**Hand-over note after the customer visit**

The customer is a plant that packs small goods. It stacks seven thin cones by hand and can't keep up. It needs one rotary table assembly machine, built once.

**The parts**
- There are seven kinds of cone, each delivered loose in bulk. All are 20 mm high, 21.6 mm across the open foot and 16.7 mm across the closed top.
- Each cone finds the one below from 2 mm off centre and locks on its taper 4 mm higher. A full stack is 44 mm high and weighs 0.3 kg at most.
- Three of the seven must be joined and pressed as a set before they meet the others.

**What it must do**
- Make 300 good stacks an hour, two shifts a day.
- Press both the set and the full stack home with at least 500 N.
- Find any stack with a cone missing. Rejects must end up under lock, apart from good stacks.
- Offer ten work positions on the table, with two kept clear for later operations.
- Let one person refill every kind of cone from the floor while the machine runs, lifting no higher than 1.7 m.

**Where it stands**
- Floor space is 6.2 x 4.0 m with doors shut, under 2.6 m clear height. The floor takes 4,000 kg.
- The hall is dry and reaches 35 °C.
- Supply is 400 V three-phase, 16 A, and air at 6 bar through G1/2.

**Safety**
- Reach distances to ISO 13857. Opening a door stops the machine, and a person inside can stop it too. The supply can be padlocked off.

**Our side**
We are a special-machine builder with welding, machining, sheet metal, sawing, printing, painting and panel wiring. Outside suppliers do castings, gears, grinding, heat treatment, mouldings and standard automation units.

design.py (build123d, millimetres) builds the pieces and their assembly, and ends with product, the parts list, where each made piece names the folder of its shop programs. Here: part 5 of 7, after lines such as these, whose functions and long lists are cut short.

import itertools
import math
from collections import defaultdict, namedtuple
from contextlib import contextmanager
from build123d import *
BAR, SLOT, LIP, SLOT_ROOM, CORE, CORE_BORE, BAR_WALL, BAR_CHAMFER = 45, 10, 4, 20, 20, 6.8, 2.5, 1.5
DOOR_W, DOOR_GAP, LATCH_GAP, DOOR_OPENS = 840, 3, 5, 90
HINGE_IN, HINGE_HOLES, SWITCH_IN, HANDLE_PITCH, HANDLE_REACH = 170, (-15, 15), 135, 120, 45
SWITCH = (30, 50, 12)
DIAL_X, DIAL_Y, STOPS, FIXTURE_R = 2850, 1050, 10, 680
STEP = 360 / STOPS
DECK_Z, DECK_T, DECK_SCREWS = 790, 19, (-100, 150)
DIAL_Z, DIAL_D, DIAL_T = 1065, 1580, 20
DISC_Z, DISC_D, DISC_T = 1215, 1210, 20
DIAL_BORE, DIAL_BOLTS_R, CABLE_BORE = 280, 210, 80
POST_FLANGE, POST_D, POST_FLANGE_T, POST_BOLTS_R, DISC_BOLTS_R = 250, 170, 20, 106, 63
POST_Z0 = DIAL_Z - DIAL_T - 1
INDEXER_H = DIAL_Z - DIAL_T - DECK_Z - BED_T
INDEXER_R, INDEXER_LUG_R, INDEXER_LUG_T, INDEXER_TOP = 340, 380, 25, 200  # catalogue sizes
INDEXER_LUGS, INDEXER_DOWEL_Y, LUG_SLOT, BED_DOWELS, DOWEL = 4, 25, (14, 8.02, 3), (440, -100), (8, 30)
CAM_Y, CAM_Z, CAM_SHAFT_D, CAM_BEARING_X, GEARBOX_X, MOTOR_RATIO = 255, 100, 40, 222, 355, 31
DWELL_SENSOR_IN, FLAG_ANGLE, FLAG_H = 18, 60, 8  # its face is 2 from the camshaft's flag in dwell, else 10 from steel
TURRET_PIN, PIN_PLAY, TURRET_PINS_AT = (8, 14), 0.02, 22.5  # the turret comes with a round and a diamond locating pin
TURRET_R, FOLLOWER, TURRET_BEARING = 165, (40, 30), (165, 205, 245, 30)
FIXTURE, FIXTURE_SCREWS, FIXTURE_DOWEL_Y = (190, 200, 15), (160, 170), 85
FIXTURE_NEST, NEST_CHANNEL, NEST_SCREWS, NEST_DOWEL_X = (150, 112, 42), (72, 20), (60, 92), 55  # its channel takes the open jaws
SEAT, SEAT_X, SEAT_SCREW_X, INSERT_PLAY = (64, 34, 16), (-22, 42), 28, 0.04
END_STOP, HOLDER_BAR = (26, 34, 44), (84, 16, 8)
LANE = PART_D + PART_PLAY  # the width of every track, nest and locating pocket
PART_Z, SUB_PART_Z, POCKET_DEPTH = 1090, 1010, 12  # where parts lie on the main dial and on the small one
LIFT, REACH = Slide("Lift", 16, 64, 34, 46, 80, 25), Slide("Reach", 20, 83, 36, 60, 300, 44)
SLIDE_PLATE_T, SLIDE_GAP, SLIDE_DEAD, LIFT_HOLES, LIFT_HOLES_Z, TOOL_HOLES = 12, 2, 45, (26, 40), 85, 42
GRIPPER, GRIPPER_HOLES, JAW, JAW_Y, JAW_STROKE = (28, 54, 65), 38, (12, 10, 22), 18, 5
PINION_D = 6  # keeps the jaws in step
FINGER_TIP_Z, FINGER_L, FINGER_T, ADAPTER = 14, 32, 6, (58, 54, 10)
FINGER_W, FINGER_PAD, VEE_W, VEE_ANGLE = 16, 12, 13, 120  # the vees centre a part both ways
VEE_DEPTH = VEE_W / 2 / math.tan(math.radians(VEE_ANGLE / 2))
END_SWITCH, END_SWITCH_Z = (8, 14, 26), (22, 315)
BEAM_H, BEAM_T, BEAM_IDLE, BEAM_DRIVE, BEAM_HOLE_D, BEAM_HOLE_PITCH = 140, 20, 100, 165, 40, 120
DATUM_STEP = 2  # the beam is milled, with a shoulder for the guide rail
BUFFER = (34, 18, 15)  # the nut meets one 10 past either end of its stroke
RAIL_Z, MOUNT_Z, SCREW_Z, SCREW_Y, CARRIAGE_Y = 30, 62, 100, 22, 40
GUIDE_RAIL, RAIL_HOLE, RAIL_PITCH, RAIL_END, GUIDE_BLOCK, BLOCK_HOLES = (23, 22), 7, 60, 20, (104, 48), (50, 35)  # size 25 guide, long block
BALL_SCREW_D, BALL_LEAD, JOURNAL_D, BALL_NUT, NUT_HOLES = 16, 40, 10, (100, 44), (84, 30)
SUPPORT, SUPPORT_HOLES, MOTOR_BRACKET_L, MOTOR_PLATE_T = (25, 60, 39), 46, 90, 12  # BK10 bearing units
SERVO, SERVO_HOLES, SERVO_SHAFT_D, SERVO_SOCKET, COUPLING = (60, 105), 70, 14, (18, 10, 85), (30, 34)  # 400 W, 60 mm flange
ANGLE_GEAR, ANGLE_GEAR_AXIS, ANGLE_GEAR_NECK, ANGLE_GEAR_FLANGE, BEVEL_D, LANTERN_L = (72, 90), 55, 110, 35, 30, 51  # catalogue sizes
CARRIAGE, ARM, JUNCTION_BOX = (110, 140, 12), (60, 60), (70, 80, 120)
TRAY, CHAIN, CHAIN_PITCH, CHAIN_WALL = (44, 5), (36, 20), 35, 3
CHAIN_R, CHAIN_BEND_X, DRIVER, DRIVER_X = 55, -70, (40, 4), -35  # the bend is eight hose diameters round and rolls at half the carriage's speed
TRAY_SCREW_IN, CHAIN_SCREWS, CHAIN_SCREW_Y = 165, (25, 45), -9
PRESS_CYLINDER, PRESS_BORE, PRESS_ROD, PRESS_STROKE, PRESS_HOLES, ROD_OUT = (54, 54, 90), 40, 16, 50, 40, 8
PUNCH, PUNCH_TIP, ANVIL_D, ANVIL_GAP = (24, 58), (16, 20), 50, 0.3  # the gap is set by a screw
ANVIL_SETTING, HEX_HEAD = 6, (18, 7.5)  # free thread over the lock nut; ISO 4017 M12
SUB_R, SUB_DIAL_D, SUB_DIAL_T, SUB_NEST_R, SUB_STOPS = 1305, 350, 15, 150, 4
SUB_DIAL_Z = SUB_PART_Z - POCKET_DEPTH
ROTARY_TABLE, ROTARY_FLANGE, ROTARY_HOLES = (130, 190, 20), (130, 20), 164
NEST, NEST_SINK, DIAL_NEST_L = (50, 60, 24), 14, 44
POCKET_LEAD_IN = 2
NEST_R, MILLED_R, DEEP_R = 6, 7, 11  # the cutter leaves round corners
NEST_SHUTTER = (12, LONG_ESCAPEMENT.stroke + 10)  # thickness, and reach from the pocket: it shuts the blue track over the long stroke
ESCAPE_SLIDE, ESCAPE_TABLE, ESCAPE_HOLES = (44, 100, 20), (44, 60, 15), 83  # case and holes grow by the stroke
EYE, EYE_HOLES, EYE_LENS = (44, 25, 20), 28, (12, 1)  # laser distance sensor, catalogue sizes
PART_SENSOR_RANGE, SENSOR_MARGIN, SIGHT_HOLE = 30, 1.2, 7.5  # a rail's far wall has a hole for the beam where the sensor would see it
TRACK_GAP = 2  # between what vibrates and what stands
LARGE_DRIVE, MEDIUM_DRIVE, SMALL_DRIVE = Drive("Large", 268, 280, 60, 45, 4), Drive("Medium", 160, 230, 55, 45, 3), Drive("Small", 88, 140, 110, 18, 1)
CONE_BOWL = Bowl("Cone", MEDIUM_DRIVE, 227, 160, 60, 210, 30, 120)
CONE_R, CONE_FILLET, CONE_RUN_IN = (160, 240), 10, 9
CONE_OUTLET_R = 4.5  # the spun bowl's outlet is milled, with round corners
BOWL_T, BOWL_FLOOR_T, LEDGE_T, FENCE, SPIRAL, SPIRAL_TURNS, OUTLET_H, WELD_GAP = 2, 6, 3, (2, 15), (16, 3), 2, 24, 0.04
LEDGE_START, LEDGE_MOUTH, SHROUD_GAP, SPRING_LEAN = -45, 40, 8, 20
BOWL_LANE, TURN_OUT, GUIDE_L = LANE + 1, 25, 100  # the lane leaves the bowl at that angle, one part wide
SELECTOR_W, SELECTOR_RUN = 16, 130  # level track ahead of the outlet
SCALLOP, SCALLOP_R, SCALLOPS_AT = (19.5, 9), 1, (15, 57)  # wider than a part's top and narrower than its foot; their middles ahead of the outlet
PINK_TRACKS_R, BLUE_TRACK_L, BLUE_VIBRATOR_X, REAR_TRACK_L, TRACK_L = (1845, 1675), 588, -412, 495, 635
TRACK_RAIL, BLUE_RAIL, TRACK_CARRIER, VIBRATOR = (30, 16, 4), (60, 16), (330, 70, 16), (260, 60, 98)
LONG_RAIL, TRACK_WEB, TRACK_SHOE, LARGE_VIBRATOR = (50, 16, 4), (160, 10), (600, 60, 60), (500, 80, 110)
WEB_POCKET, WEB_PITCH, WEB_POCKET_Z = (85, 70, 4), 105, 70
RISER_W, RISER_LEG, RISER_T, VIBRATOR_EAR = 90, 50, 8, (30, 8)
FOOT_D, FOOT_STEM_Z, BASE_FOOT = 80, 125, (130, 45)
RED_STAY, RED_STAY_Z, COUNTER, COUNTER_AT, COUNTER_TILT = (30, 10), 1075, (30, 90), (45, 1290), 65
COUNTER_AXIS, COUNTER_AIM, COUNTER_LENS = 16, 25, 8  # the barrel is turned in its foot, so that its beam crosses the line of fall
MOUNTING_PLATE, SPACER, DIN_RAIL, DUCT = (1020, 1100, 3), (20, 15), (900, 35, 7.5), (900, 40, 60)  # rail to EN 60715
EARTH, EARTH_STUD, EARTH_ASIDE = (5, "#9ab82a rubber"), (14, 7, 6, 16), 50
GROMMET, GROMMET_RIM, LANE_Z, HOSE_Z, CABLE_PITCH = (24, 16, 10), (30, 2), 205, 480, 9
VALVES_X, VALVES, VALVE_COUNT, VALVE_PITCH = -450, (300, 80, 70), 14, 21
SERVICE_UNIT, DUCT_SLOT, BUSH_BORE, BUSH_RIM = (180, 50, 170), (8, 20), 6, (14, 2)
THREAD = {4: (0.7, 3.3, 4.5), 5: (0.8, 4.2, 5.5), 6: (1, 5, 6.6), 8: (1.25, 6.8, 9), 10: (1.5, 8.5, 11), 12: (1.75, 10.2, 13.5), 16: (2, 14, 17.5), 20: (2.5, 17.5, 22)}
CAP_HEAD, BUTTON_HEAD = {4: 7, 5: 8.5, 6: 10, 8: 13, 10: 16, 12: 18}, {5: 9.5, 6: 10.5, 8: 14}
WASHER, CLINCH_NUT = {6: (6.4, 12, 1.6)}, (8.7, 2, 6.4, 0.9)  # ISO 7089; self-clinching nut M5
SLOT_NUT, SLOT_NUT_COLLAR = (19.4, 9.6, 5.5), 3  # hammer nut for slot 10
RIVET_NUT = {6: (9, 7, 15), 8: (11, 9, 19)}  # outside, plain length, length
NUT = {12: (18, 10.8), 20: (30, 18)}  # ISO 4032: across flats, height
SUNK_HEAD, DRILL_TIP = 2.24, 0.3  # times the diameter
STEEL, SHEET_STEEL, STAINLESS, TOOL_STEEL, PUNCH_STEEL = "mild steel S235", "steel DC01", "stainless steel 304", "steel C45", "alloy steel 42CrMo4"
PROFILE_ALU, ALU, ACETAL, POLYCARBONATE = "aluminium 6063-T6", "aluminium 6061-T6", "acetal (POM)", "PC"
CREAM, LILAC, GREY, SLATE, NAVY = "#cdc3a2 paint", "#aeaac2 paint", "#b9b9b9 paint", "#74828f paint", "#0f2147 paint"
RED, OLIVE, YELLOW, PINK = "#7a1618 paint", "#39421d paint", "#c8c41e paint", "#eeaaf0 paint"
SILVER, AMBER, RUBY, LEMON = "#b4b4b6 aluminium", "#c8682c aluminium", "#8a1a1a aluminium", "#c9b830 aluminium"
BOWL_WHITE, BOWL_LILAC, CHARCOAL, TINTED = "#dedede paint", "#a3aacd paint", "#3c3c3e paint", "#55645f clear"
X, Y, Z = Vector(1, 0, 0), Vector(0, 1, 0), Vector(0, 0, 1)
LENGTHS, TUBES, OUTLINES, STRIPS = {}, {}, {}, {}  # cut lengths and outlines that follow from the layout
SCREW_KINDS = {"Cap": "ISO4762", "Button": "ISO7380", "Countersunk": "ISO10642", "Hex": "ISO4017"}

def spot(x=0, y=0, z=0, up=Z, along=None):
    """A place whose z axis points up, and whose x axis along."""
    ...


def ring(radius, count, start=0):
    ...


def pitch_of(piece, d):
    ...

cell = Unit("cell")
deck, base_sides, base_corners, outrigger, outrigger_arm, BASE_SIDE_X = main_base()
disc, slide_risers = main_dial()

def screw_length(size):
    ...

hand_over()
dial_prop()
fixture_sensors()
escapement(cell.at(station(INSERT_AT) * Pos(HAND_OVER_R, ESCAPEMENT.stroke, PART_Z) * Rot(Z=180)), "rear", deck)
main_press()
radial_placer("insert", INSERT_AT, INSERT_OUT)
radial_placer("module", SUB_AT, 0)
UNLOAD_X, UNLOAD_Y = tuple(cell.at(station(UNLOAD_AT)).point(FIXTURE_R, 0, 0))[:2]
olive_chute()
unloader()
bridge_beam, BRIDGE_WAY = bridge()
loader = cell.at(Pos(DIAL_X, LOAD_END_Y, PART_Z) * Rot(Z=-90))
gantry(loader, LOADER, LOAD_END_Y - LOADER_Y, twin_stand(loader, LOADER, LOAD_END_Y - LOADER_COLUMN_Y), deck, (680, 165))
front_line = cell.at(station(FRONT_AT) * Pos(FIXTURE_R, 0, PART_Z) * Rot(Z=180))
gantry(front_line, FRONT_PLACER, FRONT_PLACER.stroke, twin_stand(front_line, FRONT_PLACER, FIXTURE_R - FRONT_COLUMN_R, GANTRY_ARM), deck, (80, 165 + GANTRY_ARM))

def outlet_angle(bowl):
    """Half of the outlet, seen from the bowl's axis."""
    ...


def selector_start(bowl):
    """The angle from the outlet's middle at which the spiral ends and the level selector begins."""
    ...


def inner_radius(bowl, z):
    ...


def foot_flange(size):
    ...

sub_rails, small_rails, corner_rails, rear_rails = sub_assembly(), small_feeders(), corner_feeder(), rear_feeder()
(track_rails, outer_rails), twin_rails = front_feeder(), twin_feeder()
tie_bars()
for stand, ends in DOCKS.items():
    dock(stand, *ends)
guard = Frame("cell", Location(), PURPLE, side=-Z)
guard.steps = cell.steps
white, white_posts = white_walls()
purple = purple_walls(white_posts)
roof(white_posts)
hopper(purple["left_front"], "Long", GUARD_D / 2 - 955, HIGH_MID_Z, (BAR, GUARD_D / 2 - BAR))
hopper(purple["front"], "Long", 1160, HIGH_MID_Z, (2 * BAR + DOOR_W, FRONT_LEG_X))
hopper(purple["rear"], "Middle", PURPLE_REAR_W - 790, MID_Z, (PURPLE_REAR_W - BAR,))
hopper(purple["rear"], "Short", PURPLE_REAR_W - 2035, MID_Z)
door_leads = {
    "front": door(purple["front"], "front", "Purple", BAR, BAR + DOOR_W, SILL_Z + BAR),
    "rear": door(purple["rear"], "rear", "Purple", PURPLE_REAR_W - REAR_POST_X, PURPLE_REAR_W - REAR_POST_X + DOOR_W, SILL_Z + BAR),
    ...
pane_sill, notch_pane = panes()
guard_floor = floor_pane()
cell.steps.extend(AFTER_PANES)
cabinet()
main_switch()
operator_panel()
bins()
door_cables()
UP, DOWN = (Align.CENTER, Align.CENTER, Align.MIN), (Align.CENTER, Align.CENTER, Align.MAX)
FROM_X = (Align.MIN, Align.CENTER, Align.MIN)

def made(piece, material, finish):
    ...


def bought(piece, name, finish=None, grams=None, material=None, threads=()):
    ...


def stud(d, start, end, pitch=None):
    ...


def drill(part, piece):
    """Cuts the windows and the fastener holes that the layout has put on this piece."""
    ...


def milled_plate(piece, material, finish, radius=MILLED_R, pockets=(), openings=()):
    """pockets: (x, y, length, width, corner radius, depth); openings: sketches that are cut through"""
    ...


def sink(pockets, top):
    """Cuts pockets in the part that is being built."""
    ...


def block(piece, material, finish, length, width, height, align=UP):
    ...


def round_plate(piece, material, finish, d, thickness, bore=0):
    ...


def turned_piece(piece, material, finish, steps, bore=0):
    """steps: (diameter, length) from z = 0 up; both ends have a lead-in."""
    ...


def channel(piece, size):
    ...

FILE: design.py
def screw(head, d, length):
    bought(f"{head} screw M{d}x{length}", f"{SCREW_KINDS[head]} M{d}x{length}")
    tip, r = 0.6, d / 2
    shank = [(0, -length), (r - tip, -length), (r, tip - length)]
    if head == "Cap":
        rim, top = [(r, 0), (CAP_HEAD[d] / 2, 0), (CAP_HEAD[d] / 2, d)], d
    elif head == "Button":
        rim, top = [(r, 0), (BUTTON_HEAD[d] / 2, 0), (BUTTON_HEAD[d] / 2, 0.1 * d), (0.36 * d, 0.55 * d)], 0.55 * d
    elif head == "Hex":
        rim, top = [(r, 0)], 0
    else:
        rim, top = [(r, r - SUNK_HEAD * r), (SUNK_HEAD * r, 0)], 0
    with BuildPart() as part:
        with BuildSketch(Plane.XZ):
            Polygon(*shank, *rim, (0, top), align=None)
        revolve()
        with BuildSketch(Plane.XY.offset(top)):
            RegularPolygon(HEX_HEAD[0] / 2 if head == "Hex" else 0.3 * d, 6, major_radius=False)
        if head == "Hex":
            extrude(amount=HEX_HEAD[1])
        else:
            extrude(amount=-0.35 * d, mode=Mode.SUBTRACT)
    return part.part


def washer(d):
    bought(f"Washer M{d}", f"ISO7089 M{d}")
    bore, outside, thickness = WASHER[d]
    with BuildPart() as part:
        rod(outside, 0, thickness)
        rod(bore, 0, thickness, mode=CUT)
    return part.part


def lock_nut(d):
    bought(f"Lock nut M{d}", f"ISO4032 M{d}")
    with BuildPart() as nut:
        with BuildSketch():
            RegularPolygon(NUT[d][0] / 2, 6, major_radius=False)
            Circle(d / 2, mode=CUT)
        extrude(amount=NUT[d][1])
    return nut.part


def rivet_nut(d):
    """Setting upsets a collar behind the wall; the nut is drawn straight"""
    outside, plain, length = RIVET_NUT[d]
    thread = {"male": False, "d": d, "pitch": THREAD[d][0], "from": [0, 0, -plain], "to": [0, 0, -length]}
    bought(f"Rivet nut M{d}", f"blind rivet nut M{d}, flush head", "zinc steel", material=STEEL, threads=[thread])
    with BuildPart() as nut:
        rod(outside, -length, 0)
        rod(d, -length, 0, mode=CUT)
        rod(d + 1, -plain, 0, mode=CUT)
    return nut.part


def slot_nut(d):
    """Two corners are round, so that it turns a quarter in the slot and stops."""
    (length, width, height), top = SLOT_NUT, SLOT_NUT_COLLAR - LIP
    thread = {"male": False, "d": d, "pitch": THREAD[d][0], "from": [0, 0, top], "to": [0, 0, -LIP - height]}
    bought(f"Slot nut M{d}", f"hammer nut M{d} for slot 10", "zinc steel", 7, STEEL, [thread])
    with BuildPart() as nut:
        with BuildSketch(Plane.XY.offset(-LIP)) as plan:
            Rectangle(length, width)
            fillet([corner for corner in plan.vertices() if corner.X * corner.Y < 0], width / 2)
        extrude(amount=-height)
        rod(width - 0.1, -LIP, top)
        rod(d, -LIP - height, top, mode=CUT)
    return nut.part


def make_earth_stud():
    bought("Earth stud", "weld-on earth stud M6 with terminal lug and nut", "zinc steel", 12, STEEL)
    collar, collar_h, d, length = EARTH_STUD
    with BuildPart() as terminal:
        rod(collar, 0, collar_h)
        rod(d, collar_h, length)
    return terminal.part


def make_clinch_nut():
    bought("Clinch nut", "CLINCH M5")
    outside, height, shank, depth = CLINCH_NUT
    with BuildPart() as nut:
        rod(outside, 0, height)
        rod(shank, -depth, 0)
        rod(5, -depth, height, mode=CUT)
    return nut.part


def dowel(d, length):
    bought(f"Dowel {d}x{length}", f"ISO2338 {d}x{length}")
    with BuildPart() as pin:
        Cylinder(d / 2, length, align=UP)
        chamfer(pin.edges().filter_by(GeomType.CIRCLE), d / 10)
    return pin.part


def relieve(place, d, height):
    """Cuts a pin's head to a diamond, which locates along y only."""
    with BuildSketch(Plane(place)) as waste:
        Circle(d)
        Polygon((0.35 * d, 0), (0, 0.7 * d), (-0.35 * d, 0), (0, -0.7 * d), align=None, mode=Mode.SUBTRACT)
    with BuildSketch(Plane(place)) as play:
        Circle(d)
        Circle((d - PIN_PLAY) / 2, mode=Mode.SUBTRACT)
    for sketch in (waste.sketch, play.sketch):
        extrude(sketch, amount=height, mode=Mode.SUBTRACT)


def rod(d, start, end, x=0, y=0, mode=Mode.ADD):
    """A cylinder along z, for the part that is being built."""
    with Locations((x, y, start)):
        Cylinder(d / 2, end - start, align=UP, mode=mode)


def slab(x0, x1, y0, y1, z0, z1, mode=Mode.ADD):
    """A box between its corners, for the part that is being built."""
    with Locations((x0, y0, z0)):
        Box(x1 - x0, y1 - y0, z1 - z0, align=(Align.MIN,) * 3, mode=mode)


CUT = Mode.SUBTRACT


# ---------------------------------------------------------------- made pieces: dial and stations
def make_dial():
    return round_plate("Dial", ALU, "#d2d2d4 aluminium", DIAL_D, DIAL_T, DIAL_BORE)


def make_fixed_disc():
    return round_plate("Fixed disc", ALU, "#dcdcdc paint", DISC_D, DISC_T, CABLE_BORE)


def make_small_dial():
    return round_plate("Small dial", ALU, "#e9e9e9 aluminium", SUB_DIAL_D, SUB_DIAL_T)


POST_STEPS = [(POST_FLANGE, POST_FLANGE_T), (POST_D, DISC_Z - DISC_T - POST_Z0 - POST_FLANGE_T)]


def make_centre_post():
    return turned_piece("Centre post", ALU, "aluminium", POST_STEPS, CABLE_BORE)


def make_fixture_plate():
    return block("Fixture plate", ALU, "#3c3c3e aluminium", *FIXTURE)


def pocket_lead_in(top):
    """Chamfers the locating pocket of the part that is being built."""
    with BuildSketch(Plane.XY.offset(top)) as mouth:
        RectangleRounded(LANE + 2 * POCKET_LEAD_IN, LANE + 2 * POCKET_LEAD_IN, NEST_R + POCKET_LEAD_IN)
    extrude(mouth.sketch, amount=-POCKET_LEAD_IN, taper=45, mode=CUT)


PART_POCKET = (0, 0, LANE, LANE, NEST_R, POCKET_DEPTH)
OPEN_POCKET = ((LANE - NEST[0]) / 2, 0, NEST[0], LANE, NEST_R, POCKET_DEPTH)
SHUTTLE_POCKETS = [(r - PINK_TRACKS_R[0], (NEST[0] - LANE) / 2, LANE, NEST[0], NEST_R, POCKET_DEPTH) for r in PINK_TRACKS_R]
INSERT_ROOM = SEAT[0] + 1 + END_STOP[0]
FIXTURE_POCKETS = [((FIXTURE_NEST[0] - NEST_CHANNEL[0]) / 2, 0, FIXTURE_NEST[0], NEST_CHANNEL[0], NEST_R, NEST_CHANNEL[1]),
                   (SEAT_X[0] + INSERT_ROOM / 2, 0, INSERT_ROOM + INSERT_PLAY, SEAT[1] + INSERT_PLAY, NEST_R, NEST_CHANNEL[1] + SEAT[2])]


def nest_block(piece, finish, size, pockets=(), x=0):
    """An acetal block with round corners, whose middle lies at x."""
    made(piece, ACETAL, finish)
    with BuildPart() as nest:
        with BuildSketch():
            with Locations((x, 0)):
                RectangleRounded(*size[:2], NEST_R)
        extrude(amount=size[2])
        sink(pockets, size[2])
        if PART_POCKET in pockets:
            pocket_lead_in(size[2])
        drill(nest, piece)
    return nest.part


def make_fixture_nest():
    return nest_block("Fixture nest", "#c8c41e plastic", FIXTURE_NEST, FIXTURE_POCKETS)


def make_seat_insert():
    return nest_block("Seat insert", "black plastic", SEAT, [PART_POCKET], sum(SEAT_X) / 2)


def make_end_stop():
    return nest_block("End stop", "#2456c0 plastic", END_STOP)


def make_escapement_nest():
    """Open toward -x, and just one part deep; its face holds the queue back while the pocket is away."""
    piece, (thick, reach) = "Escapement nest", NEST_SHUTTER
    made(piece, ACETAL, "#7d1f6e plastic")
    with BuildPart() as nest:
        slab(-LANE / 2, NEST[0] / 2, -NEST[1] / 2, NEST[1] / 2, 0, NEST[2])
        slab(-LANE / 2, thick - LANE / 2, NEST[1] / 2, reach, 0, NEST[2])
        fillet(nest.edges().filter_by(Axis.Z).sort_by_distance((thick - LANE / 2, NEST[1] / 2, 0))[0], MILLED_R)
        sink([OPEN_POCKET], NEST[2])
        drill(nest, piece)
    return nest.part


def make_shuttle():
    return milled_plate("Shuttle", ACETAL, "#8c1a74 plastic", pockets=SHUTTLE_POCKETS)


def make_dial_nest():
    return nest_block("Dial nest", "#2c3f2a plastic", (DIAL_NEST_L, *NEST[1:]), [PART_POCKET])


def make_finger():
    made("Finger", TOOL_STEEL, "blackened steel")
    pad, grip = FINGER_PAD, JAW[2] - 4
    with BuildPart() as finger:
        with BuildSketch() as outline:
            Polygon((0, 0), (-pad, 0), (-pad, -FINGER_L), (0, -FINGER_L), (FINGER_T, FINGER_T - FINGER_L), (FINGER_T, grip), (0, grip), align=None)
            fillet(outline.vertices().sort_by_distance((0, 0, 0))[0], 3.5)
        extrude(amount=FINGER_W, dir=Z)
        with BuildSketch(Plane.XZ):
            Polygon((-pad, (FINGER_W - VEE_W) / 2), (VEE_DEPTH - pad, FINGER_W / 2), (-pad, (FINGER_W + VEE_W) / 2), align=None)
        extrude(amount=FINGER_L, mode=CUT)
        drill(finger, "Finger")
    return finger.part


def gantry_beam(piece):
    made(piece, ALU, "#e9e9e9 aluminium")
    (x0, _), (x1, _), *_ = OUTLINES[piece][0]
    with BuildPart() as beam:
        slab(x0, x1, 0, BEAM_H, 0, BEAM_T)
        slab(x0, x1, 0, RAIL_Z - GUIDE_RAIL[0] / 2, BEAM_T, BEAM_T + DATUM_STEP)
        drill(beam, piece)
    return beam.part


def make_gripper_adapter():
    return block("Gripper adapter", ALU, SILVER, *ADAPTER)


def make_carriage_plate():
    return milled_plate("Carriage plate", ALU, "#c9a227 aluminium")


def carriage_arm(size):
    return block(f"Carriage arm {size.arm}", ALU, "aluminium", *ARM, size.arm)


def make_slide_riser():
    return milled_plate("Slide riser", ALU, "#e9e9e9 aluminium")


def make_punch():
    return turned_piece("Punch", PUNCH_STEEL, "blackened steel", [PUNCH, PUNCH_TIP])


def make_main_anvil():
    return turned_piece("Main anvil", TOOL_STEEL, "blackened steel", [(ANVIL_D, LENGTHS["Main anvil"])])


def make_small_anvil():
    return turned_piece("Small anvil", TOOL_STEEL, "blackened steel", [(ANVIL_D, LENGTHS["Small anvil"])])


def make_spacer():
    return turned_piece("Spacer", STEEL, LILAC, [SPACER])


# ---------------------------------------------------------------- made pieces: tracks and bowls
def make_track_rail():
    return channel("Track rail", TRACK_RAIL)


def make_short_track_rail():
    return channel("Short track rail", TRACK_RAIL)


def make_long_rail():
    made("Long rail", ALU, "aluminium")
    with BuildPart() as rail:
        Box(LENGTHS["Long rail"], *LONG_RAIL[:2], align=FROM_X)
        slab(0, LENGTHS["Long rail"], -LANE / 2, LANE / 2, LONG_RAIL[2], LONG_RAIL[1], CUT)
        drill(rail, "Long rail")
    return rail.part


def make_blue_rail():
    made("Blue rail", ALU, "#1c32b4 aluminium")
    length = BLUE_TRACK_L - TRACK_GAP
    with BuildPart() as rail:
        Box(length, *BLUE_RAIL, align=FROM_X)
        slab(0, length, -LANE / 2, LANE / 2, TRACK_RAIL[2], BLUE_RAIL[1], CUT)
        drill(rail, "Blue rail")
    return rail.part


def make_track_carrier():
    return block("Track carrier", ALU, PINK, *TRACK_CARRIER)


def make_track_shoe():
    return block("Track shoe", ALU, CREAM, *TRACK_SHOE)


WEB_L = LENGTHS["Long rail"] - 50
WEB_BAYS = int(WEB_L // WEB_PITCH)
WEB_POCKETS = [((k - (WEB_BAYS - 1) / 2) * WEB_PITCH, -WEB_POCKET_Z, *WEB_POCKET[:2], MILLED_R, WEB_POCKET[2]) for k in range(WEB_BAYS)]


def make_track_web():
    made("Track web", ALU, "#dcdcdc aluminium")
    with BuildPart() as web:
        Box(WEB_L, *TRACK_WEB, align=(Align.CENTER, Align.MAX, Align.MIN))
        sink(WEB_POCKETS, TRACK_WEB[1])
        drill(web, "Track web")
    return web.part


BOWL_FINISH = {"Large": BOWL_WHITE, "Medium": BOWL_LILAC, "Small": BOWL_WHITE, "Cone": BOWL_WHITE}


def bowl_floor(bowl):
    return round_plate(f"{bowl.name} bowl floor", STAINLESS, BOWL_FINISH[bowl.name], 2 * bowl.r, BOWL_FLOOR_T)


def rolled_ring(piece, material, finish, radius, height, outlet=0, sill=0):
    made(piece, material, finish)
    with BuildPart() as shell:
        with BuildSketch():
            Circle(radius)
            Circle(radius - BOWL_T, mode=CUT)
        extrude(amount=height)
        if outlet:
            angle = math.degrees(outlet / radius)
            with BuildSketch(Plane.XZ.rotated((0, 0, -angle / 2))):
                with Locations((radius, sill)):
                    Rectangle(4 * BOWL_T, OUTLET_H, align=(Align.CENTER, Align.MIN))
            revolve(revolution_arc=angle, mode=CUT)
        drill(shell, piece)
    return shell.part


def outlet_z(bowl):
    return bowl.height - BOWL_FLOOR_T - bowl.drop


def bowl_wall(bowl):
    return rolled_ring(f"{bowl.name} bowl wall", STAINLESS, BOWL_FINISH[bowl.name], bowl.r, bowl.height - BOWL_FLOOR_T, bowl.outlet, outlet_z(bowl))


def shroud(size):
    return rolled_ring(f"{size.name} shroud", SHEET_STEEL, BOWL_WHITE, size.r + BOWL_T, size.height - SHROUD_GAP - size.foot_h - 5)


def floor_z(bowl):
    return BOWL_T if bowl is CONE_BOWL else BOWL_FLOOR_T


def spiral_arcs(bowl):
    """The middle line of a bowl's spiral as (centre, radius, start angle, sweep, rise) of each arc. Its top starts flush with the floor"""
    low, top = floor_z(bowl) - SPIRAL[1] / 2, bowl.height - bowl.drop - SPIRAL[1] / 2
    first, last = (inner_radius(bowl, z - SPIRAL[1] / 2) - SPIRAL[0] / 2 for z in (low, top))
    if bowl is not CONE_BOWL:
        return [(Vector(0, 0, low), first - WELD_GAP, 0, 360 * SPIRAL_TURNS, top - low)]
    count = 8
    sweep, grow, rise = 360 / count, (last - first) / count / SPIRAL_TURNS, (top - low) / count / SPIRAL_TURNS
    hub = ring(grow / 2 / math.sin(math.pi / count), count, 90 + sweep / 2)
    arcs = [(Vector(*hub[k % count], low + k * rise), first - 4 * WELD_GAP + (k + 0.5) * grow, k * sweep, sweep, rise) for k in range(count * SPIRAL_TURNS)]
    run_in = (Vector(*hub[1], low) + Y * CONE_RUN_IN, arcs[1][1] - CONE_RUN_IN, 0, 2 * sweep, 2 * rise)  # starts inside the floor's round corner
    return [run_in, *arcs[2:]]


def bowl_spiral(bowl, left=False):
    made(f"{bowl.name} bowl {'left ' * left}spiral", STAINLESS, BOWL_FINISH[bowl.name])
    with BuildPart() as spiral:
        for centre, radius, start, angle, rise in spiral_arcs(bowl):
            path = Pos(centre) * Rot(Z=start) * Helix(rise * 360 / angle, rise, radius, lefthand=left)
            out = Vector(1, 0).rotate(Axis.Z, start)
            with BuildSketch(Plane(path @ 0, x_dir=out, z_dir=Z.cross(out))):
                Rectangle(*SPIRAL)
            sweep(path=path, is_frenet=True)
            if start == 0:  # ground to a wedge that lies on the floor
                slab(0, bowl.r, -bowl.r, bowl.r, -BOWL_FLOOR_T, floor_z(bowl), CUT)
    return spiral.part


def bowl_ledge(bowl):
    made(f"{bowl.name} bowl ledge", STAINLESS, BOWL_FINISH[bowl.name])
    far = 2 * bowl.r
    with BuildPart() as ledge:
        with BuildSketch():
            with Locations((0, bowl.ledge - LEDGE_MOUTH)):
                Circle(bowl.r + LEDGE_MOUTH)
            Polygon((0, 0), (far, far * math.tan(math.radians(LEDGE_START))), (far, far), (0, far), align=None, mode=Mode.INTERSECT)
            Circle(bowl.r + WELD_GAP, mode=CUT)
            with Locations((0, bowl.r + WELD_GAP)):
                Rectangle(bowl.tail, bowl.ledge - WELD_GAP, align=(Align.MAX, Align.MIN))
        extrude(amount=LEDGE_T)
    return ledge.part


def bowl_selector(bowl):
    """A part on its foot bridges each scallop; one on its small end can't, and tips back into the bowl."""
    made(f"{bowl.name} bowl selector", STAINLESS, BOWL_FINISH[bowl.name])
    level, start, (wide, deep) = bowl.height - bowl.drop, selector_start(bowl), SCALLOP
    edge, end = inner_radius(bowl, level) - SELECTOR_W, outlet_angle(bowl)
    with BuildPart() as selector:
        with BuildSketch():
            Circle(inner_radius(bowl, level - LEDGE_T) - WELD_GAP)
            Circle(edge, mode=CUT)
            with Locations(tuple(spiral_arcs(bowl)[-1][0].rotate(Axis.Z, start))[:2]):  # butts on the spiral's end
                Polygon((0, 0), *[ring(2 * bowl.r, 1, angle)[0] for angle in (start, (start + end) / 2, end)], align=None, mode=Mode.INTERSECT)
            with Locations(*[Rot(Z=-end - math.degrees(ahead / edge)) * Pos(edge) for ahead in SCALLOPS_AT]):
                RectangleRounded(2 * deep, wide, SCALLOP_R, mode=CUT)
        extrude(amount=LEDGE_T)
    return selector.part


def lane_arcs(bowl, side):
    """One wall of the lane from the selector through the outlet and round the bowl, as (centre, radius, start angle, sweep) of each arc."""
    inside, outside = inner_radius(bowl, bowl.height - bowl.drop) - BOWL_LANE / 2, bowl.r + bowl.ledge / 2
    radius = round((outside ** 2 - inside ** 2) / 2 / (outside - inside * math.cos(math.radians(TURN_OUT))))
    shift = outside - radius
    sweep = round(math.degrees(math.acos((inside ** 2 - shift ** 2 - radius ** 2) / 2 / shift / radius)))
    join = sweep - TURN_OUT - outlet_angle(bowl) + round(math.degrees(BOWL_LANE / 3 / bowl.r))
    offset = (BOWL_LANE + FENCE[0]) / 2 * {"guide": -1, "fence": 1}[side]
    sweep -= round(math.degrees(0.8 * offset / radius))  # the guide starts inside the parts' path, the fence behind the wall
    return [(ring(shift, 1, join)[0], radius + offset, join - sweep, sweep), ((0, 0), outside + offset, join, 90 - join)]


def lane_wall(bowl, side):
    made(f"{bowl.name} bowl {side}", STAINLESS, BOWL_FINISH[bowl.name])
    with BuildPart() as fence:
        with BuildSketch():
            with BuildLine():
                for arc in lane_arcs(bowl, side):
                    end = CenterArc(*arc) @ 1
                Line(end, end - X * bowl.tail)
            trace(line_width=FENCE[0])
        extrude(amount=FENCE[1] / 2, both=True)
    return fence.part


CONE_INSIDE = [(0, BOWL_T), (CONE_R[0], BOWL_T), (CONE_R[1], CONE_BOWL.height)]
CONE_OUTLET_Z = CONE_BOWL.height - CONE_BOWL.drop + OUTLET_H / 2


def make_cone_bowl():
    made("Cone bowl", STAINLESS, BOWL_WHITE)
    out = Vector(CONE_INSIDE[2][1] - BOWL_T, CONE_R[0] - CONE_R[1]).normalized() * BOWL_T
    rim, knee = Vector(CONE_INSIDE[2]) + out, (CONE_R[0] + BOWL_T * out.X / (BOWL_T - out.Y), 0)
    with BuildPart() as bowl:
        with BuildSketch(Plane.XZ):
            with BuildLine():
                FilletPolyline(*CONE_INSIDE, radius=CONE_FILLET)
                FilletPolyline((0, 0), knee, rim, radius=CONE_FILLET + BOWL_T)
                Line((0, 0), CONE_INSIDE[0])
                Line(rim, CONE_INSIDE[2])
            make_face()
        revolve()
        with BuildSketch(Plane.YZ):
            with Locations((0, CONE_OUTLET_Z)):
                RectangleRounded(CONE_BOWL.outlet, OUTLET_H, CONE_OUTLET_R)
        extrude(amount=rim.X, mode=CUT)
        drill(bowl, "Cone bowl")
    return bowl.part


# ---------------------------------------------------------------- bought pieces: indexer
INDEXER = "globoidal cam indexer gearbox, 10 stops, with bevel gear brake motor 0.75 kW 400 V 31:1"
IRON = "#5d6b7d paint"


def make_indexer_housing():
    bought("Indexer housing", INDEXER, IRON, 176100, "cast iron")
    wall, roof_z = 20, INDEXER_TOP - TURRET_BEARING[3]
    with BuildPart() as housing:
        rod(2 * INDEXER_R, 0, INDEXER_TOP)
        slab(-CAM_BEARING_X - 38, CAM_BEARING_X + 38, 0, CAM_Y + 110, 0, INDEXER_TOP)
        for angle in range(0, 360, 360 // INDEXER_LUGS):
            with Locations(Rot(Z=angle)):
                slab(INDEXER_R - wall, INDEXER_LUG_R + 30, -40, 40, 0, INDEXER_LUG_T)
        rod(2 * (INDEXER_R - 2 * wall), wall, roof_z, mode=CUT)
        slab(-CAM_BEARING_X, CAM_BEARING_X, 0, CAM_Y + 90, wall, roof_z, CUT)
        rod(2 * TURRET_BEARING[2], roof_z, INDEXER_TOP, mode=CUT)
        rod(POST_FLANGE + 10, 0, INDEXER_H - 1)
        rod(CABLE_BORE, 0, INDEXER_H, mode=CUT)
        with Locations(spot(0, CAM_Y, CAM_Z, X)):
            Cylinder(34, 2 * INDEXER_R, mode=CUT)
        for x in (CAM_BEARING_X + 38, -INDEXER_R):
            slab(x, x + INDEXER_R - CAM_BEARING_X - 38, CAM_Y - 90, CAM_Y + 110, 0, INDEXER_TOP, CUT)
        with Locations(spot(-CAM_BEARING_X, CAM_Y, CAM_Z, -X)):  # the camshaft's end cover, as one with the housing
            rod(68, 19, 38)
            rod(110, 38, 50)
            rod(CAM_SHAFT_D + 0.2, 19, 32, mode=CUT)
        drill(housing, "Indexer housing")
    return housing.part


def make_indexer_turret():
    bought("Indexer turret", INDEXER, "steel", 48000)
    with BuildPart() as turret:
        rod(2 * TURRET_R, CAM_Z - 40, INDEXER_TOP + 1)
        rod(2 * DIAL_BOLTS_R + 80, INDEXER_TOP + 1, INDEXER_H)
        for k in range(STOPS):
            with Locations(Rot(Z=k * STEP) * spot(TURRET_R - 5, 0, CAM_Z, X)):
                Cylinder(FOLLOWER[0] / 2, FOLLOWER[1] + 5, align=UP)
        rod(POST_FLANGE + 12, 0, INDEXER_H, mode=CUT)
        d, high = TURRET_PIN
        for x, y in ring(DIAL_BOLTS_R, 2, TURRET_PINS_AT):
            rod(d - PIN_PLAY, INDEXER_H, INDEXER_H + high, x, y)
        chamfer(turret.edges().group_by(Axis.Z)[-1], 1)
        relieve(Rot(Z=TURRET_PINS_AT) * Pos(DIAL_BOLTS_R, 0, INDEXER_H), d, high)
        drill(turret, "Indexer turret")
    return turret.part


def bearing_ring(piece, grams, bore, outside, start, end):
    bought(piece, INDEXER, "steel", grams)
    with BuildPart() as race:
        rod(outside, start, end)
        rod(bore, start, end, mode=CUT)
    return race.part


def make_turret_bearing_inner_ring():
    return bearing_ring("Turret bearing inner ring", 10000, 2 * TURRET_BEARING[0], 2 * TURRET_BEARING[1] - 0.1, INDEXER_TOP - TURRET_BEARING[3], INDEXER_TOP)


def make_turret_bearing_outer_ring():
    return bearing_ring("Turret bearing outer ring", 12000, 2 * TURRET_BEARING[1], 2 * TURRET_BEARING[2], INDEXER_TOP - TURRET_BEARING[3], INDEXER_TOP)


def make_camshaft_bearing():
    return bearing_ring("Camshaft bearing", 270, CAM_SHAFT_D + 0.06, 68, 0.05, 19)  # tapered roller bearing 32008


BEVEL_R, PINION_R = 62, 12


def make_indexer_camshaft():
    bought("Indexer camshaft", INDEXER, "steel", 16000)
    clear, half = TURRET_R + FOLLOWER[1] + 2.5, 55
    rim = CAM_Y - math.sqrt(clear ** 2 - half ** 2)
    with BuildPart() as shaft:
        with BuildSketch(Plane.XZ):
            with BuildLine():
                ThreePointArc((rim, -half), (CAM_Y - clear, 0), (rim, half))
                Polyline((rim, half), (0, half), (0, -half), (rim, -half))
            make_face()
        revolve()
        rod(CAM_SHAFT_D + 8, -CAM_BEARING_X, CAM_BEARING_X)
        rod(CAM_SHAFT_D, -CAM_BEARING_X - 30, GEARBOX_X - PINION_R - 1)
        with BuildSketch(Plane.XY.offset(-CAM_BEARING_X - 30)):  # the end is cut back, but for the dwell flag
            Circle(CAM_SHAFT_D / 2 + 1)
            Polygon((0, 0), *[ring(CAM_SHAFT_D, 1, s * FLAG_ANGLE / 2)[0] for s in (-1, 1)], align=None, mode=CUT)
        extrude(amount=FLAG_H, mode=CUT)
        rod(2 * BEVEL_R, GEARBOX_X - PINION_R - 21, GEARBOX_X - PINION_R - 1)
    return shaft.part


def make_indexer_gearbox():
    bought("Indexer gearbox", INDEXER, IRON, 10100)
    with BuildPart() as case:
        slab(CAM_BEARING_X + 50 - GEARBOX_X, 55, -85, 85, -65, 85)
        with Locations(spot(CAM_BEARING_X - GEARBOX_X, 0, 0, X)):  # its flange is the camshaft's seal cover
            for d, start in ((68, 19), (110, 38)):
                with Locations((0, 0, start)):
                    Cylinder(d / 2, 50 - start, align=UP)
        slab(-45, 45, -70, 70, -63, 70, CUT)
        rod(20.06, 70, 85, mode=CUT)
        with Locations(spot(0, 0, 0, -X)):
            Cylinder(CAM_SHAFT_D / 2 + 0.1, GEARBOX_X - CAM_BEARING_X, align=UP, mode=CUT)
    return case.part


def make_indexer_motor():
    bought("Indexer motor", INDEXER, IRON, 12000)
    with BuildPart() as motor:
        rod(170, 85, 100)
        rod(156, 100, 290)
        rod(140, 290, 360)  # brake and fan cowl
        slab(70, 125, -45, 45, 130, 230)  # terminal box
        rod(20.06, 85, 330, mode=CUT)
        rod(76, 130, 250, mode=CUT)
    return motor.part


def make_indexer_rotor():
    bought("Indexer rotor", INDEXER, "steel", 4000)
    with BuildPart() as rotor:
        rod(2 * PINION_R, 35, 69.95)
        rod(20, 69.95, 329.95)
        rod(75, 131, 249)
    return rotor.part


def barrel_sensor(piece, name, grams, d, pitch, inside, outside):
    bought(piece, name, "chrome", grams, threads=[stud(d, 0, -inside, pitch)])
    with BuildPart() as sensor:
        rod(d, -inside, outside)
        with BuildSketch():
            RegularPolygon(0.8 * d, 6)
        extrude(amount=d / 2)
    return sensor.part


def make_dwell_sensor():
    return barrel_sensor("Dwell sensor", "inductive sensor M12 x 1, range 4 mm, 24 V PNP", 30, 12, pitch_of("Indexer housing", 12), DWELL_SENSOR_IN, 40)


def make_laser_sensor():
    piece = "Laser sensor"
    bought(piece, "laser distance sensor, range 30 to 300 mm, 24 V PNP", "#a8a22a plastic", 45)
    with BuildPart() as sensor:
        Box(*EYE, align=UP)
        chamfer(sensor.edges().filter_by(Axis.Z), 2)
        with Locations(spot(EYE[0] / 2, 0, EYE[2] / 2, -X)):
            Cylinder(EYE_LENS[0] / 2, EYE_LENS[1], align=UP, mode=CUT)
        drill(sensor, piece)
    return sensor.part


def make_reject_counter():
    bought("Reject counter", "side-looking diffuse optical sensor 30 mm with swivel foot, range 100 mm, 24 V PNP", "#2a3f8c plastic", 110)
    d, length = COUNTER
    with BuildPart() as sensor:
        Box(length + 44, d - 10, 6, align=UP)
        with Locations(spot(0, 0, COUNTER_AXIS, X)):
            Cylinder(d / 2, length)
        with Locations(Pos(15 - length / 2, 0, COUNTER_AXIS) * Rot(X=COUNTER_AIM) * Pos(Z=2 - d / 2)):
            Cylinder(COUNTER_LENS / 2, d / 2, align=DOWN, mode=CUT)
        drill(sensor, "Reject counter")
    return sensor.part


def make_part_sensor():
    return barrel_sensor("Part sensor", f"short diffuse optical sensor M5 x 0.5, range {PART_SENSOR_RANGE} mm, 24 V PNP", 3, 5, pitch_of("Track rail", 5), TRACK_RAIL[2], 18)


# ---------------------------------------------------------------- bought pieces: cylinders and grippers
def slide_name(size):
    return f"guided pneumatic cylinder {size.bore} x {size.stroke} with two end switches"


def slide_case(size):
    piece, length = f"{size.name} case", size.stroke + SLIDE_DEAD
    bought(piece, slide_name(size), "aluminium", round(size.width * size.depth * length / 520))
    with BuildPart() as case:
        Box(size.width, size.depth, length, align=UP)
        chamfer(case.edges().filter_by(Axis.Z), 2)
        for x in (-size.rods / 2, size.rods / 2):
            rod(size.bore * 0.6 + 0.06, 0, length, x, mode=CUT)
        rod(size.bore / 2 + 0.06, 0, 15, mode=CUT)
        rod(size.bore + 0.06, 15, 25 + size.stroke, mode=CUT)
        if size is REACH:
            with Locations(*[(size.width / 2, 0, z) for z in END_SWITCH_Z]):
                Box(*END_SWITCH, align=(Align.MIN, Align.CENTER, Align.CENTER))
        drill(case, piece)
    return case.part


def slide_rods(size):
    piece = f"{size.name} rods"
    bought(piece, slide_name(size), "steel", round(size.bore ** 2 * (size.stroke + SLIDE_DEAD) / 140 + 100))
    with BuildPart() as rods:
        slab(1 - size.width / 2, size.width / 2 - 1, -size.plate / 2, size.plate / 2, -SLIDE_GAP - SLIDE_PLATE_T, -SLIDE_GAP)
        for x in (-size.rods / 2, size.rods / 2):
            rod(size.bore * 0.6, -SLIDE_GAP, size.stroke + SLIDE_DEAD, x)
        rod(size.bore / 2, -SLIDE_GAP, 15 + size.stroke)
        rod(size.bore, 15 + size.stroke, 25 + size.stroke)
        drill(rods, piece)
    return rods.part


GRIPPER_NAME = "parallel gripper with 20 mm pneumatic cylinder, rack and pinion, and two switches"


def make_gripper_body():
    bought("Gripper body", GRIPPER_NAME, "#6f8468 aluminium", 190)
    outer, inner = JAW_Y + JAW[1] / 2, JAW_Y - JAW[1] / 2 - JAW_STROKE
    with BuildPart() as body:
        Box(*GRIPPER, align=UP)
        slab(-9.05, 9.05, -outer, outer, 4, 12, CUT)
        for y in (inner, -outer):
            slab(-JAW[0] / 2 - 0.05, JAW[0] / 2 + 0.05, y, y + outer - inner, 0, 4, CUT)
        rod(3.06, 0.95, 16.05, mode=CUT)
        drill(body, "Gripper body")
    return body.part


def make_gripper_jaw():
    bought("Gripper jaw", GRIPPER_NAME, "steel", 25)
    y0, y1 = JAW_Y - JAW[1] / 2, JAW_Y + JAW[1] / 2
    with BuildPart() as jaw:
        slab(-JAW[0] / 2, JAW[0] / 2, y0, y1, -JAW[2], 4.05)
        chamfer(jaw.edges().filter_by(Axis.X).group_by(Axis.Z)[0].sort_by(Axis.Y)[-1], 3.5)
        slab(-9, 9, y0, y1, 4.05, 11.95)
        slab(PINION_D / 2 + 0.05, 8, -2, y0, 5, 11)  # rack
        drill(jaw, "Gripper jaw")
    return jaw.part


def make_gripper_pinion():
    bought("Gripper pinion", GRIPPER_NAME, "steel", 2)
    with BuildPart() as pinion:
        rod(PINION_D, 4.05, 11.95)
        rod(3, 1, 16)
    return pinion.part


TABLE_NAME = "pneumatic slide table cylinder 16 with two end switches, ordered by its stroke"


def table_case(size):
    length = ESCAPE_SLIDE[1] + size.stroke
    bought(f"{size.name} case", TABLE_NAME, "#b4602a aluminium", round(2.1 * length, -1))
    with BuildPart() as case:
        Box(ESCAPE_SLIDE[0], length, ESCAPE_SLIDE[2], align=UP)
        half = (40 + size.stroke) / 2
        slab(-14.05, 14.05, -half, half, 6, 14, CUT)
        slab(-8.05, 8.05, -half, half, 14, ESCAPE_SLIDE[2], CUT)
        drill(case, f"{size.name} case")
    return case.part

def make_slide_table():
    bought("Slide table", TABLE_NAME, "steel", 180)
    (width, length, height), z = ESCAPE_TABLE, ESCAPE_SLIDE[2]
    with BuildPart() as table:
        slab(-width / 2, width / 2, -length / 2, length / 2, z + 0.05, z + height)
        slab(-8, 8, -20, 20, 13.95, z + 0.05)
        slab(-14, 14, -20, 20, 6.05, 13.95)
        drill(table, "Slide table")
    return table.part


PRESS_NAME = f"compact pneumatic cylinder {PRESS_BORE} x {PRESS_STROKE} with position sensor"


def make_press_cylinder():
    piece = "Press cylinder"
    bought(piece, PRESS_NAME, "#4f9fbe aluminium", 450)
    with BuildPart() as barrel:
        Box(*PRESS_CYLINDER, align=UP)
        chamfer(barrel.edges().filter_by(Axis.Z), 3)
        rod(PRESS_ROD + 0.06, 0, 15, mode=CUT)
        rod(PRESS_BORE + 0.06, 15, 33 + PRESS_STROKE, mode=CUT)
        drill(barrel, piece)
    return barrel.part


def make_press_rod():
    shoulder = -ROD_OUT
    bought("Press rod", PRESS_NAME, "chrome", 210, threads=[stud(12, shoulder, shoulder - 18)])
    with BuildPart() as piston:
        rod(PRESS_BORE, 15 + PRESS_STROKE, 33 + PRESS_STROKE)
        rod(PRESS_ROD, shoulder, 15 + PRESS_STROKE)
        rod(12, shoulder - 18, shoulder)
    return piston.part


ROTARY_NAME = "rotary indexing table 140 with pneumatic cylinder, 4 stops, and a switch for its locked position"
ROTARY_TOP = SUB_DIAL_Z - SUB_DIAL_T - DECK_Z


def make_rotary_table_case():
    bought("Rotary table case", ROTARY_NAME, CHARCOAL, 8000)
    top = ROTARY_TOP - ROTARY_FLANGE[1] - 0.05
    with BuildPart() as case:
        Box(ROTARY_TABLE[1], ROTARY_TABLE[0], ROTARY_TABLE[2], align=UP)
        rod(ROTARY_TABLE[0], ROTARY_TABLE[2], top)
        rod(60.06, top - 60, top, mode=CUT)
        rod(100, top - 80.05, top - 60, mode=CUT)
        drill(case, "Rotary table case")
    return case.part


def make_rotary_table_flange():
    bought("Rotary table flange", ROTARY_NAME, "steel", 2500)
    under = ROTARY_TOP - ROTARY_FLANGE[1]
    with BuildPart() as flange:
        rod(ROTARY_FLANGE[0], under, ROTARY_TOP)
        rod(60, under - 60.1, under)
        rod(98, under - 80.05, under - 60.1)
        drill(flange, "Rotary table flange")
    return flange.part


# ---------------------------------------------------------------- bought pieces: ball screw axes
GUIDE_NAME, BALL_SCREW_NAME = "linear guide size 25, cut to length", f"ball screw {BALL_SCREW_D} x {BALL_LEAD} with block nut, ends machined to length"


def rail_section(play):
    w, h = GUIDE_RAIL[0] / 2 + play, GUIDE_RAIL[1] + play
    half = [(w, 0), (w, 7), (w - 3, 10), (w - 3, 13), (w, 16), (w, h)]
    return half + [(-y, z) for y, z in half[::-1]]


def guide_rail(size):
    piece = f"{size.size} guide rail"
    bought(piece, GUIDE_NAME, "#7a5a2a steel", round(3.2 * LENGTHS[piece]))
    with BuildPart() as rail:
        with BuildSketch(Plane.YZ):
            Polygon(*rail_section(0), align=None)
        extrude(amount=LENGTHS[piece], dir=X)
        drill(rail, piece)
    return rail.part


def make_guide_block():
    bought("Guide block", GUIDE_NAME, "steel", 690)
    with BuildPart() as runner:
        slab(-GUIDE_BLOCK[0] / 2, GUIDE_BLOCK[0] / 2, -GUIDE_BLOCK[1] / 2, GUIDE_BLOCK[1] / 2, 6, CARRIAGE_Y)
        with BuildSketch(Plane.YZ):
            Polygon(*rail_section(0.04), align=None)
        extrude(amount=GUIDE_BLOCK[0], both=True, mode=CUT)
        drill(runner, "Guide block")
    return runner.part


def ball_screw(size):
    length = screw_length(size)
    bought(f"{size.name.capitalize()} ball screw", BALL_SCREW_NAME, "steel", round(1.5 * length))
    with BuildPart() as shaft:
        rod(JOURNAL_D, 2, length - 23)
        rod(BALL_SCREW_D, SUPPORT[0] + 0.05, length - MOTOR_BRACKET_L - 0.05)
    return shaft.part


def make_ball_nut():
    bought("Ball nut", BALL_SCREW_NAME, "steel", 750)
    with BuildPart() as nut:
        slab(-BALL_NUT[0] / 2, BALL_NUT[0] / 2, -BALL_NUT[1] / 2, BALL_NUT[1] / 2, 2, CARRIAGE_Y)
        with Locations(spot(0, 0, SCREW_Y, X)):
            Cylinder(BALL_SCREW_D / 2 + 0.04, BALL_NUT[0], mode=CUT)
        drill(nut, "Ball nut")
    return nut.part


def make_idle_support():
    bought("Idle support", "screw support unit in a BK10 housing, with floating ball bearing", "blackened steel", 300)
    with BuildPart() as support:
        Box(*SUPPORT, align=FROM_X)
        with Locations(spot(0, 0, SCREW_Y, X)):
            Cylinder(JOURNAL_D / 2 + 0.02, SUPPORT[0], align=UP, mode=CUT)
        drill(support, "Idle support")
    return support.part


def make_motor_bracket():
    bought("Motor bracket", "motor bracket for a 60 mm flange with fixed bearing unit BK10", "blackened steel", 800)
    half = SUPPORT[1] / 2
    with BuildPart() as bracket:
        slab(-MOTOR_BRACKET_L, 0, -half, half, 0, SUPPORT[2])
        slab(SUPPORT[0] - MOTOR_BRACKET_L, 0, 10 - half, half - 10, 0, SUPPORT[2], CUT)
        slab(0, MOTOR_PLATE_T, -half, half, SCREW_Y - half, SCREW_Y + half)
        with Locations(spot(0, 0, SCREW_Y, X)):
            Cylinder(JOURNAL_D / 2 + 0.02, 2 * MOTOR_BRACKET_L, mode=CUT)
            Cylinder(25.02, MOTOR_PLATE_T, align=UP, mode=CUT)
        drill(bracket, "Motor bracket")
    return bracket.part


def make_shaft_coupling():
    bought("Shaft coupling", f"clamp coupling {COUPLING[0]} mm, bores {JOURNAL_D} and {SERVO_SHAFT_D}", "aluminium", 55)
    with BuildPart() as coupling:
        rod(COUPLING[0], 0, COUPLING[1])
        rod(JOURNAL_D, 0, COUPLING[1], mode=CUT)
        rod(SERVO_SHAFT_D, COUPLING[1] / 2, COUPLING[1], mode=CUT)
    return coupling.part


SERVO_NAME = "servo motor 400 W 230 V 1.27 N m with absolute encoder"


def make_servo_stator():
    piece = "Servo stator"
    bought(piece, SERVO_NAME, "#121d38 paint", 900)
    with BuildPart() as stator:
        Box(SERVO[0], SERVO[0], SERVO[1], align=UP)
        with Locations((0, 0, 10)):
            with GridLocations(SERVO[0], SERVO[0], 2, 2):
                Box(23, 23, SERVO[1], align=UP, mode=CUT)
        rod(50, -3, 0)
        with Locations(spot(SERVO[0] / 2, 0, SERVO_SOCKET[2], X)):  # keyed socket for power and encoder
            Cylinder(SERVO_SOCKET[0] / 2, SERVO_SOCKET[1], align=UP)
        rod(SERVO_SHAFT_D + 0.06, -3, 80, mode=CUT)
        rod(33, 15, 65, mode=CUT)
        drill(stator, piece)
    return stator.part


def make_servo_rotor():
    bought("Servo rotor", SERVO_NAME, "steel", 400)
    with BuildPart() as rotor:
        rod(SERVO_SHAFT_D, -30, 79.95)
        rod(32, 15.05, 64.95)
    return rotor.part


ANGLE_GEAR_NAME = "right-angle bevel gearbox 1:1 for a 60 mm servo flange, 10 N m, with clamping input sleeve"
BEVEL_FACE = BEVEL_D / 2 + 0.5  # from where the axes cross


def make_angle_gear_case():
    bought("Angle gear case", ANGLE_GEAR_NAME, "#14284f paint", 1500)
    (side, length), neck = ANGLE_GEAR, ANGLE_GEAR_NECK
    with BuildPart() as case:
        Box(side, side, length, align=UP)
        chamfer(case.edges().filter_by(Axis.Z), 3)
        rod(50, -3, 0)
        rod(SERVO_SHAFT_D + 0.06, -3, ANGLE_GEAR_AXIS, mode=CUT)
        with Locations(spot(0, 0, ANGLE_GEAR_AXIS, -Y, X)):
            with Locations((0, 0, side / 2)):
                Box(SERVO[0] + 4, SERVO[0] + 4, neck - side / 2, align=UP)
            Box(BEVEL_D + 4, 2 * BEVEL_FACE + 16.1, 2 * BEVEL_FACE + 16.1, mode=CUT)
            Cylinder(12.03, neck, align=UP, mode=CUT)
            with Locations((0, 0, neck)):
                Cylinder(25.02, 4, align=DOWN, mode=CUT)
                Cylinder(COUPLING[0] / 2 + 3, LANTERN_L, align=DOWN, mode=CUT)
        drill(case, "Angle gear case")
    return case.part


def make_angle_gear_output():
    bought("Angle gear output", ANGLE_GEAR_NAME, "steel", 120)
    face = ANGLE_GEAR_AXIS - BEVEL_FACE
    with BuildPart() as shaft:
        rod(SERVO_SHAFT_D, -30, face)
        rod(BEVEL_D, face - 8, face)
    return shaft.part


def make_angle_gear_input():
    bought("Angle gear input", ANGLE_GEAR_NAME, "steel", 180)
    face = BEVEL_FACE - ANGLE_GEAR_NECK
    with BuildPart() as shaft:
        rod(24, face, -LANTERN_L)
        rod(BEVEL_D, face, face + 8)
        rod(JOURNAL_D, face, COUPLING[1] / 2 - LANTERN_L)
    return shaft.part


def make_end_buffer():
    bought("End buffer", f"cellular polyurethane ring buffer {BUFFER[0]} x {BUFFER[2]}, 8 J", "black rubber", 6, "rubber")
    with BuildPart() as buffer:
        rod(BUFFER[0], 0, BUFFER[2])
        rod(BUFFER[1], 0, BUFFER[2], mode=CUT)
    return buffer.part


CHAIN_NAME = f"drag chain {CHAIN[0]} x {CHAIN[1]}, bend radius {CHAIN_R}, cut to length"


def chain_channel(x0, x1):
    slab(x0, x1, -CHAIN[0] / 2, CHAIN[0] / 2, 0, CHAIN[1])
    slab(x0, x1, CHAIN_WALL - CHAIN[0] / 2, CHAIN[0] / 2 - CHAIN_WALL, CHAIN_WALL, CHAIN[1], CUT)


def drag_chain(size):
    length = LENGTHS[f"{size.size} guide rail"] - MOTOR_BRACKET_L
    links = int((length - CHAIN_SCREWS[1]) // CHAIN_PITCH)
    bought(f"{size.size} drag chain", CHAIN_NAME, "black plastic", round(0.35 * length))
    with BuildPart() as chain:
        chain_channel(0, length)
        with Locations((links * CHAIN_PITCH / 2, 0)):
            with GridLocations(CHAIN_PITCH, 0, links, 1):
                Box(CHAIN_PITCH / 2, CHAIN[0] - 2 * CHAIN_WALL, CHAIN_WALL, align=UP, mode=CUT)
        drill(chain, f"{size.size} drag chain")
    return chain.part


def make_drag_chain_bend():
    bought("Drag chain bend", CHAIN_NAME, "black plastic", 60)
    half, thick = CHAIN[0] / 2 + 0.05, CHAIN[1] / 2
    with BuildPart() as bend:
        with BuildSketch(Plane.XZ):
            Circle(CHAIN_R + thick - 0.05)
            Circle(CHAIN_R - thick, mode=CUT)
            Rectangle(2 * CHAIN_R, 4 * CHAIN_R, align=(Align.MIN, Align.CENTER), mode=CUT)
        extrude(amount=half + CHAIN_WALL, both=True)
        Box(4 * CHAIN_R, 2 * half, 4 * CHAIN_R, mode=CUT)
        with BuildSketch(Plane.XZ):
            with PolarLocations(CHAIN_R + thick - 2, 4, 100, 140):
                Rectangle(2, CHAIN_PITCH / 2)
        extrude(amount=half, both=True)
    return bend.part


def make_drag_chain_end():
    bought("Drag chain end", f"end connector with strain relief for a drag chain {CHAIN[0]} x {CHAIN[1]}", "black plastic", 15)
    with BuildPart() as link:
        chain_channel(-DRIVER[0] / 2, DRIVER[0] / 2)
        drill(link, "Drag chain end")
    return link.part


def eared_box(piece, name, finish, grams, size, ear, along=Y):
    """A unit with a fixing ear at each end; ear: its length and thickness."""
    bought(piece, name, finish, grams)
    with BuildPart() as unit:
        Box(*size, align=UP)
        chamfer(unit.edges().group_by(Axis.Z)[-1], 2)
        Box(size[0] + 2 * ear[0] * along.X - 10 * along.Y, size[1] + 2 * ear[0] * along.Y - 10 * along.X, ear[1], align=UP)
        drill(unit, piece)
    return unit.part


def make_sensor_box():
    return eared_box("Sensor box", "sensor and valve box, 8 inputs, 4 valves with piloted check valves, 24 V", "#c8c41e plastic", 350, JUNCTION_BOX, (16, 5))


def make_valve_terminal():
    return eared_box("Valve terminal", f"valve terminal, {VALVE_COUNT} valves 5/2 with piloted check valves, 32 inputs, 24 V, fieldbus", "aluminium", 3200, VALVES, (30, 10), X)


def make_air_service_unit():
    return eared_box("Air service unit", "filter regulator G1/2 with pressure switch and safety dump valve 24 V", "aluminium", 1900, SERVICE_UNIT, (30, 10), X)


# ---------------------------------------------------------------- bought pieces: feeders
def drive_name(size):
    return f"vibratory bowl drive {2 * size.r} mm, handed like its bowl, with electromagnetic actuator, 230 V 50 Hz {round(size.r ** 2 / 200, -1):.0f} W"


def drive_base(size):
    """Counterweight, coil and three leaning banks of leaf springs."""
    piece, top = f"{size.name} drive base", size.height - size.height // 10
    bought(piece, drive_name(size), CHARCOAL, round(size.r ** 2 * size.height / 260, -2))
    floor = size.foot_h + size.height // 5
    with BuildPart() as base:
        rod(2 * size.r - 0.4, size.foot_h, floor)
        slab(-size.r / 4, size.r / 4, -size.r / 5, size.r / 5, floor, top - size.height // 10 - 1)
        lean = size.hand * (top - floor) * math.tan(math.radians(SPRING_LEAN))
        for k in range(3):
            with BuildSketch(Plane.YZ.rotated((0, 0, 120 * k)).offset(0.6 * size.r)):
                Polygon((lean / 2, floor), (lean / 2 + size.r / 16, floor), (size.r / 16 - lean / 2, top), (-lean / 2, top), align=None)
            extrude(amount=size.r / 8, both=True)
        drill(base, piece)
    return base.part


def drive_head(size):
    piece, under = f"{size.name} drive head", size.height - size.height // 10
    bought(piece, drive_name(size), CHARCOAL, round(size.r ** 2 * size.height / 1300, -2))
    with BuildPart() as plate:
        rod(2 * size.r - 10, under, size.height)
        slab(-size.r / 4, size.r / 4, -size.r / 5, size.r / 5, under - size.height // 10, under)  # armature, 1 over the coil
        drill(plate, piece)
    return plate.part


def drive_foot(size):
    piece = f"{size.name} drive foot"
    bought(piece, drive_name(size), "#c8c41e paint" if size.r == SMALL_DRIVE.r else "#1f4f9e paint", round(size.foot_r ** 2 / 4, -1))
    with BuildPart() as foot:
        rod(2 * size.foot_r, 0, foot_flange(size))
        Cone(size.foot_r - 19, size.foot_r - 22, size.foot_h, align=UP)
        if size.feet == 1:  # the drive's lead goes down through the disc
            rod(GROMMET_RIM[0] + 2, 0, size.foot_h, y=-size.r / 2, mode=CUT)
        drill(foot, piece)
    return foot.part


def make_linear_vibrator():
    return eared_box("Linear vibrator", "linear vibratory feeder drive 230 V 25 W", "#5f7f6c paint", 5500, VIBRATOR, VIBRATOR_EAR, X)


def make_large_linear_vibrator():
    return eared_box("Large linear vibrator", "linear vibratory feeder drive 230 V 90 W", "#66744a paint", 18000, LARGE_VIBRATOR, VIBRATOR_EAR, X)


# ---------------------------------------------------------------- bought pieces: feet, door fittings and controls
def make_levelling_foot():
    bought("Levelling foot", f"levelling foot {FOOT_D} mm, M12", "chrome", 260, threads=[stud(12, 30, FOOT_STEM_Z)])
    with BuildPart() as foot:
        with BuildSketch(Plane.XZ):
            Polygon((0, 0), (FOOT_D / 2, 0), (FOOT_D / 2, 6), (12, 18), (6, 30), (6, FOOT_STEM_Z), (0, FOOT_STEM_Z), align=None)
        revolve()
    return foot.part


def make_machine_foot():
    bought("Machine foot", f"machine mount {BASE_FOOT[0]} mm, M20", "#c8702c paint", 2200, threads=[stud(20, BASE_FOOT[1], FOOT_STEM_Z)])
    with BuildPart() as foot:
        rod(BASE_FOOT[0], 0, BASE_FOOT[1])
        chamfer(foot.edges().sort_by(Axis.Z)[-1], 12)
        rod(20, BASE_FOOT[1], FOOT_STEM_Z)
    return foot.part


def hinge_half(name, kind, finish, wing):
    """The leaf has the pin and the two outer knuckles, whose lugs stop the open door."""
    piece, r, h = f"{name} {'wing' if wing else 'leaf'}", kind.knuckle, kind.height / 2
    bought(piece, f"steel {name.lower()} {kind.pitch + 2 * r + 8} x {kind.height} with stop at {DOOR_OPENS} degrees", finish, kind.leaf * kind.pitch // 3, STEEL)
    face, reach, lug = r + 1, kind.pitch / 2 + r + 4, r + 3
    with BuildPart() as half:
        slab(*((-reach, -math.hypot(face, lug) - 0.2) if wing else (r + 0.2, reach)), face - kind.leaf, face, -h, h)
        for z0, z1 in [(0.1 - h / 2, h / 2 - 0.1)] if wing else [(-h, -h / 2), (h / 2, h)]:
            rod(2 * r, z0, z1)
            slab(*((-reach, 0) if wing else (0, reach)), face - kind.leaf, face, z0, z1)
            if not wing:
                slab(-face, r / 2, -lug, 0, z0, z1)
        rod(r * 0.75 + 0.06 * wing, -h, h, mode=CUT if wing else Mode.ADD)
        drill(half, piece)
    return half.part


def make_door_handle():
    bought("Door handle", f"bow handle {HANDLE_PITCH} mm", "black plastic", 60)
    half = HANDLE_PITCH / 2
    with BuildPart() as grip:
        with BuildSketch(Plane.XZ) as side:
            Rectangle(HANDLE_PITCH + 24, HANDLE_REACH, align=(Align.CENTER, Align.MIN))
            fillet(side.vertices().group_by(Axis.Y)[-1], 12)
            with Locations((0, HANDLE_REACH - 12)):
                RectangleRounded(2 * half - 24, 2 * HANDLE_REACH, 8, align=(Align.CENTER, Align.MAX), mode=CUT)
        extrude(amount=10, both=True)
        drill(grip, "Door handle")
    return grip.part


def make_door_switch():
    bought("Door switch", "coded magnetic safety switch with 20 N holding magnet, two channels, 24 V", "black plastic", 60)
    with BuildPart() as switch:
        Box(*SWITCH, align=UP)
        drill(switch, "Door switch")
    return switch.part


def make_door_magnet():
    bought("Door magnet", "coded magnet actuator for a safety switch", "black plastic", 45)
    with BuildPart() as magnet:
        Box(SWITCH[0], SWITCH[1], SWITCH[2] + 5, align=UP)
        slab(-BAR - LATCH_GAP + 7, 0, -SWITCH[1] / 2, SWITCH[1] / 2, SWITCH[2], SWITCH[2] + 5)
        drill(magnet, "Door magnet")
    return magnet.part
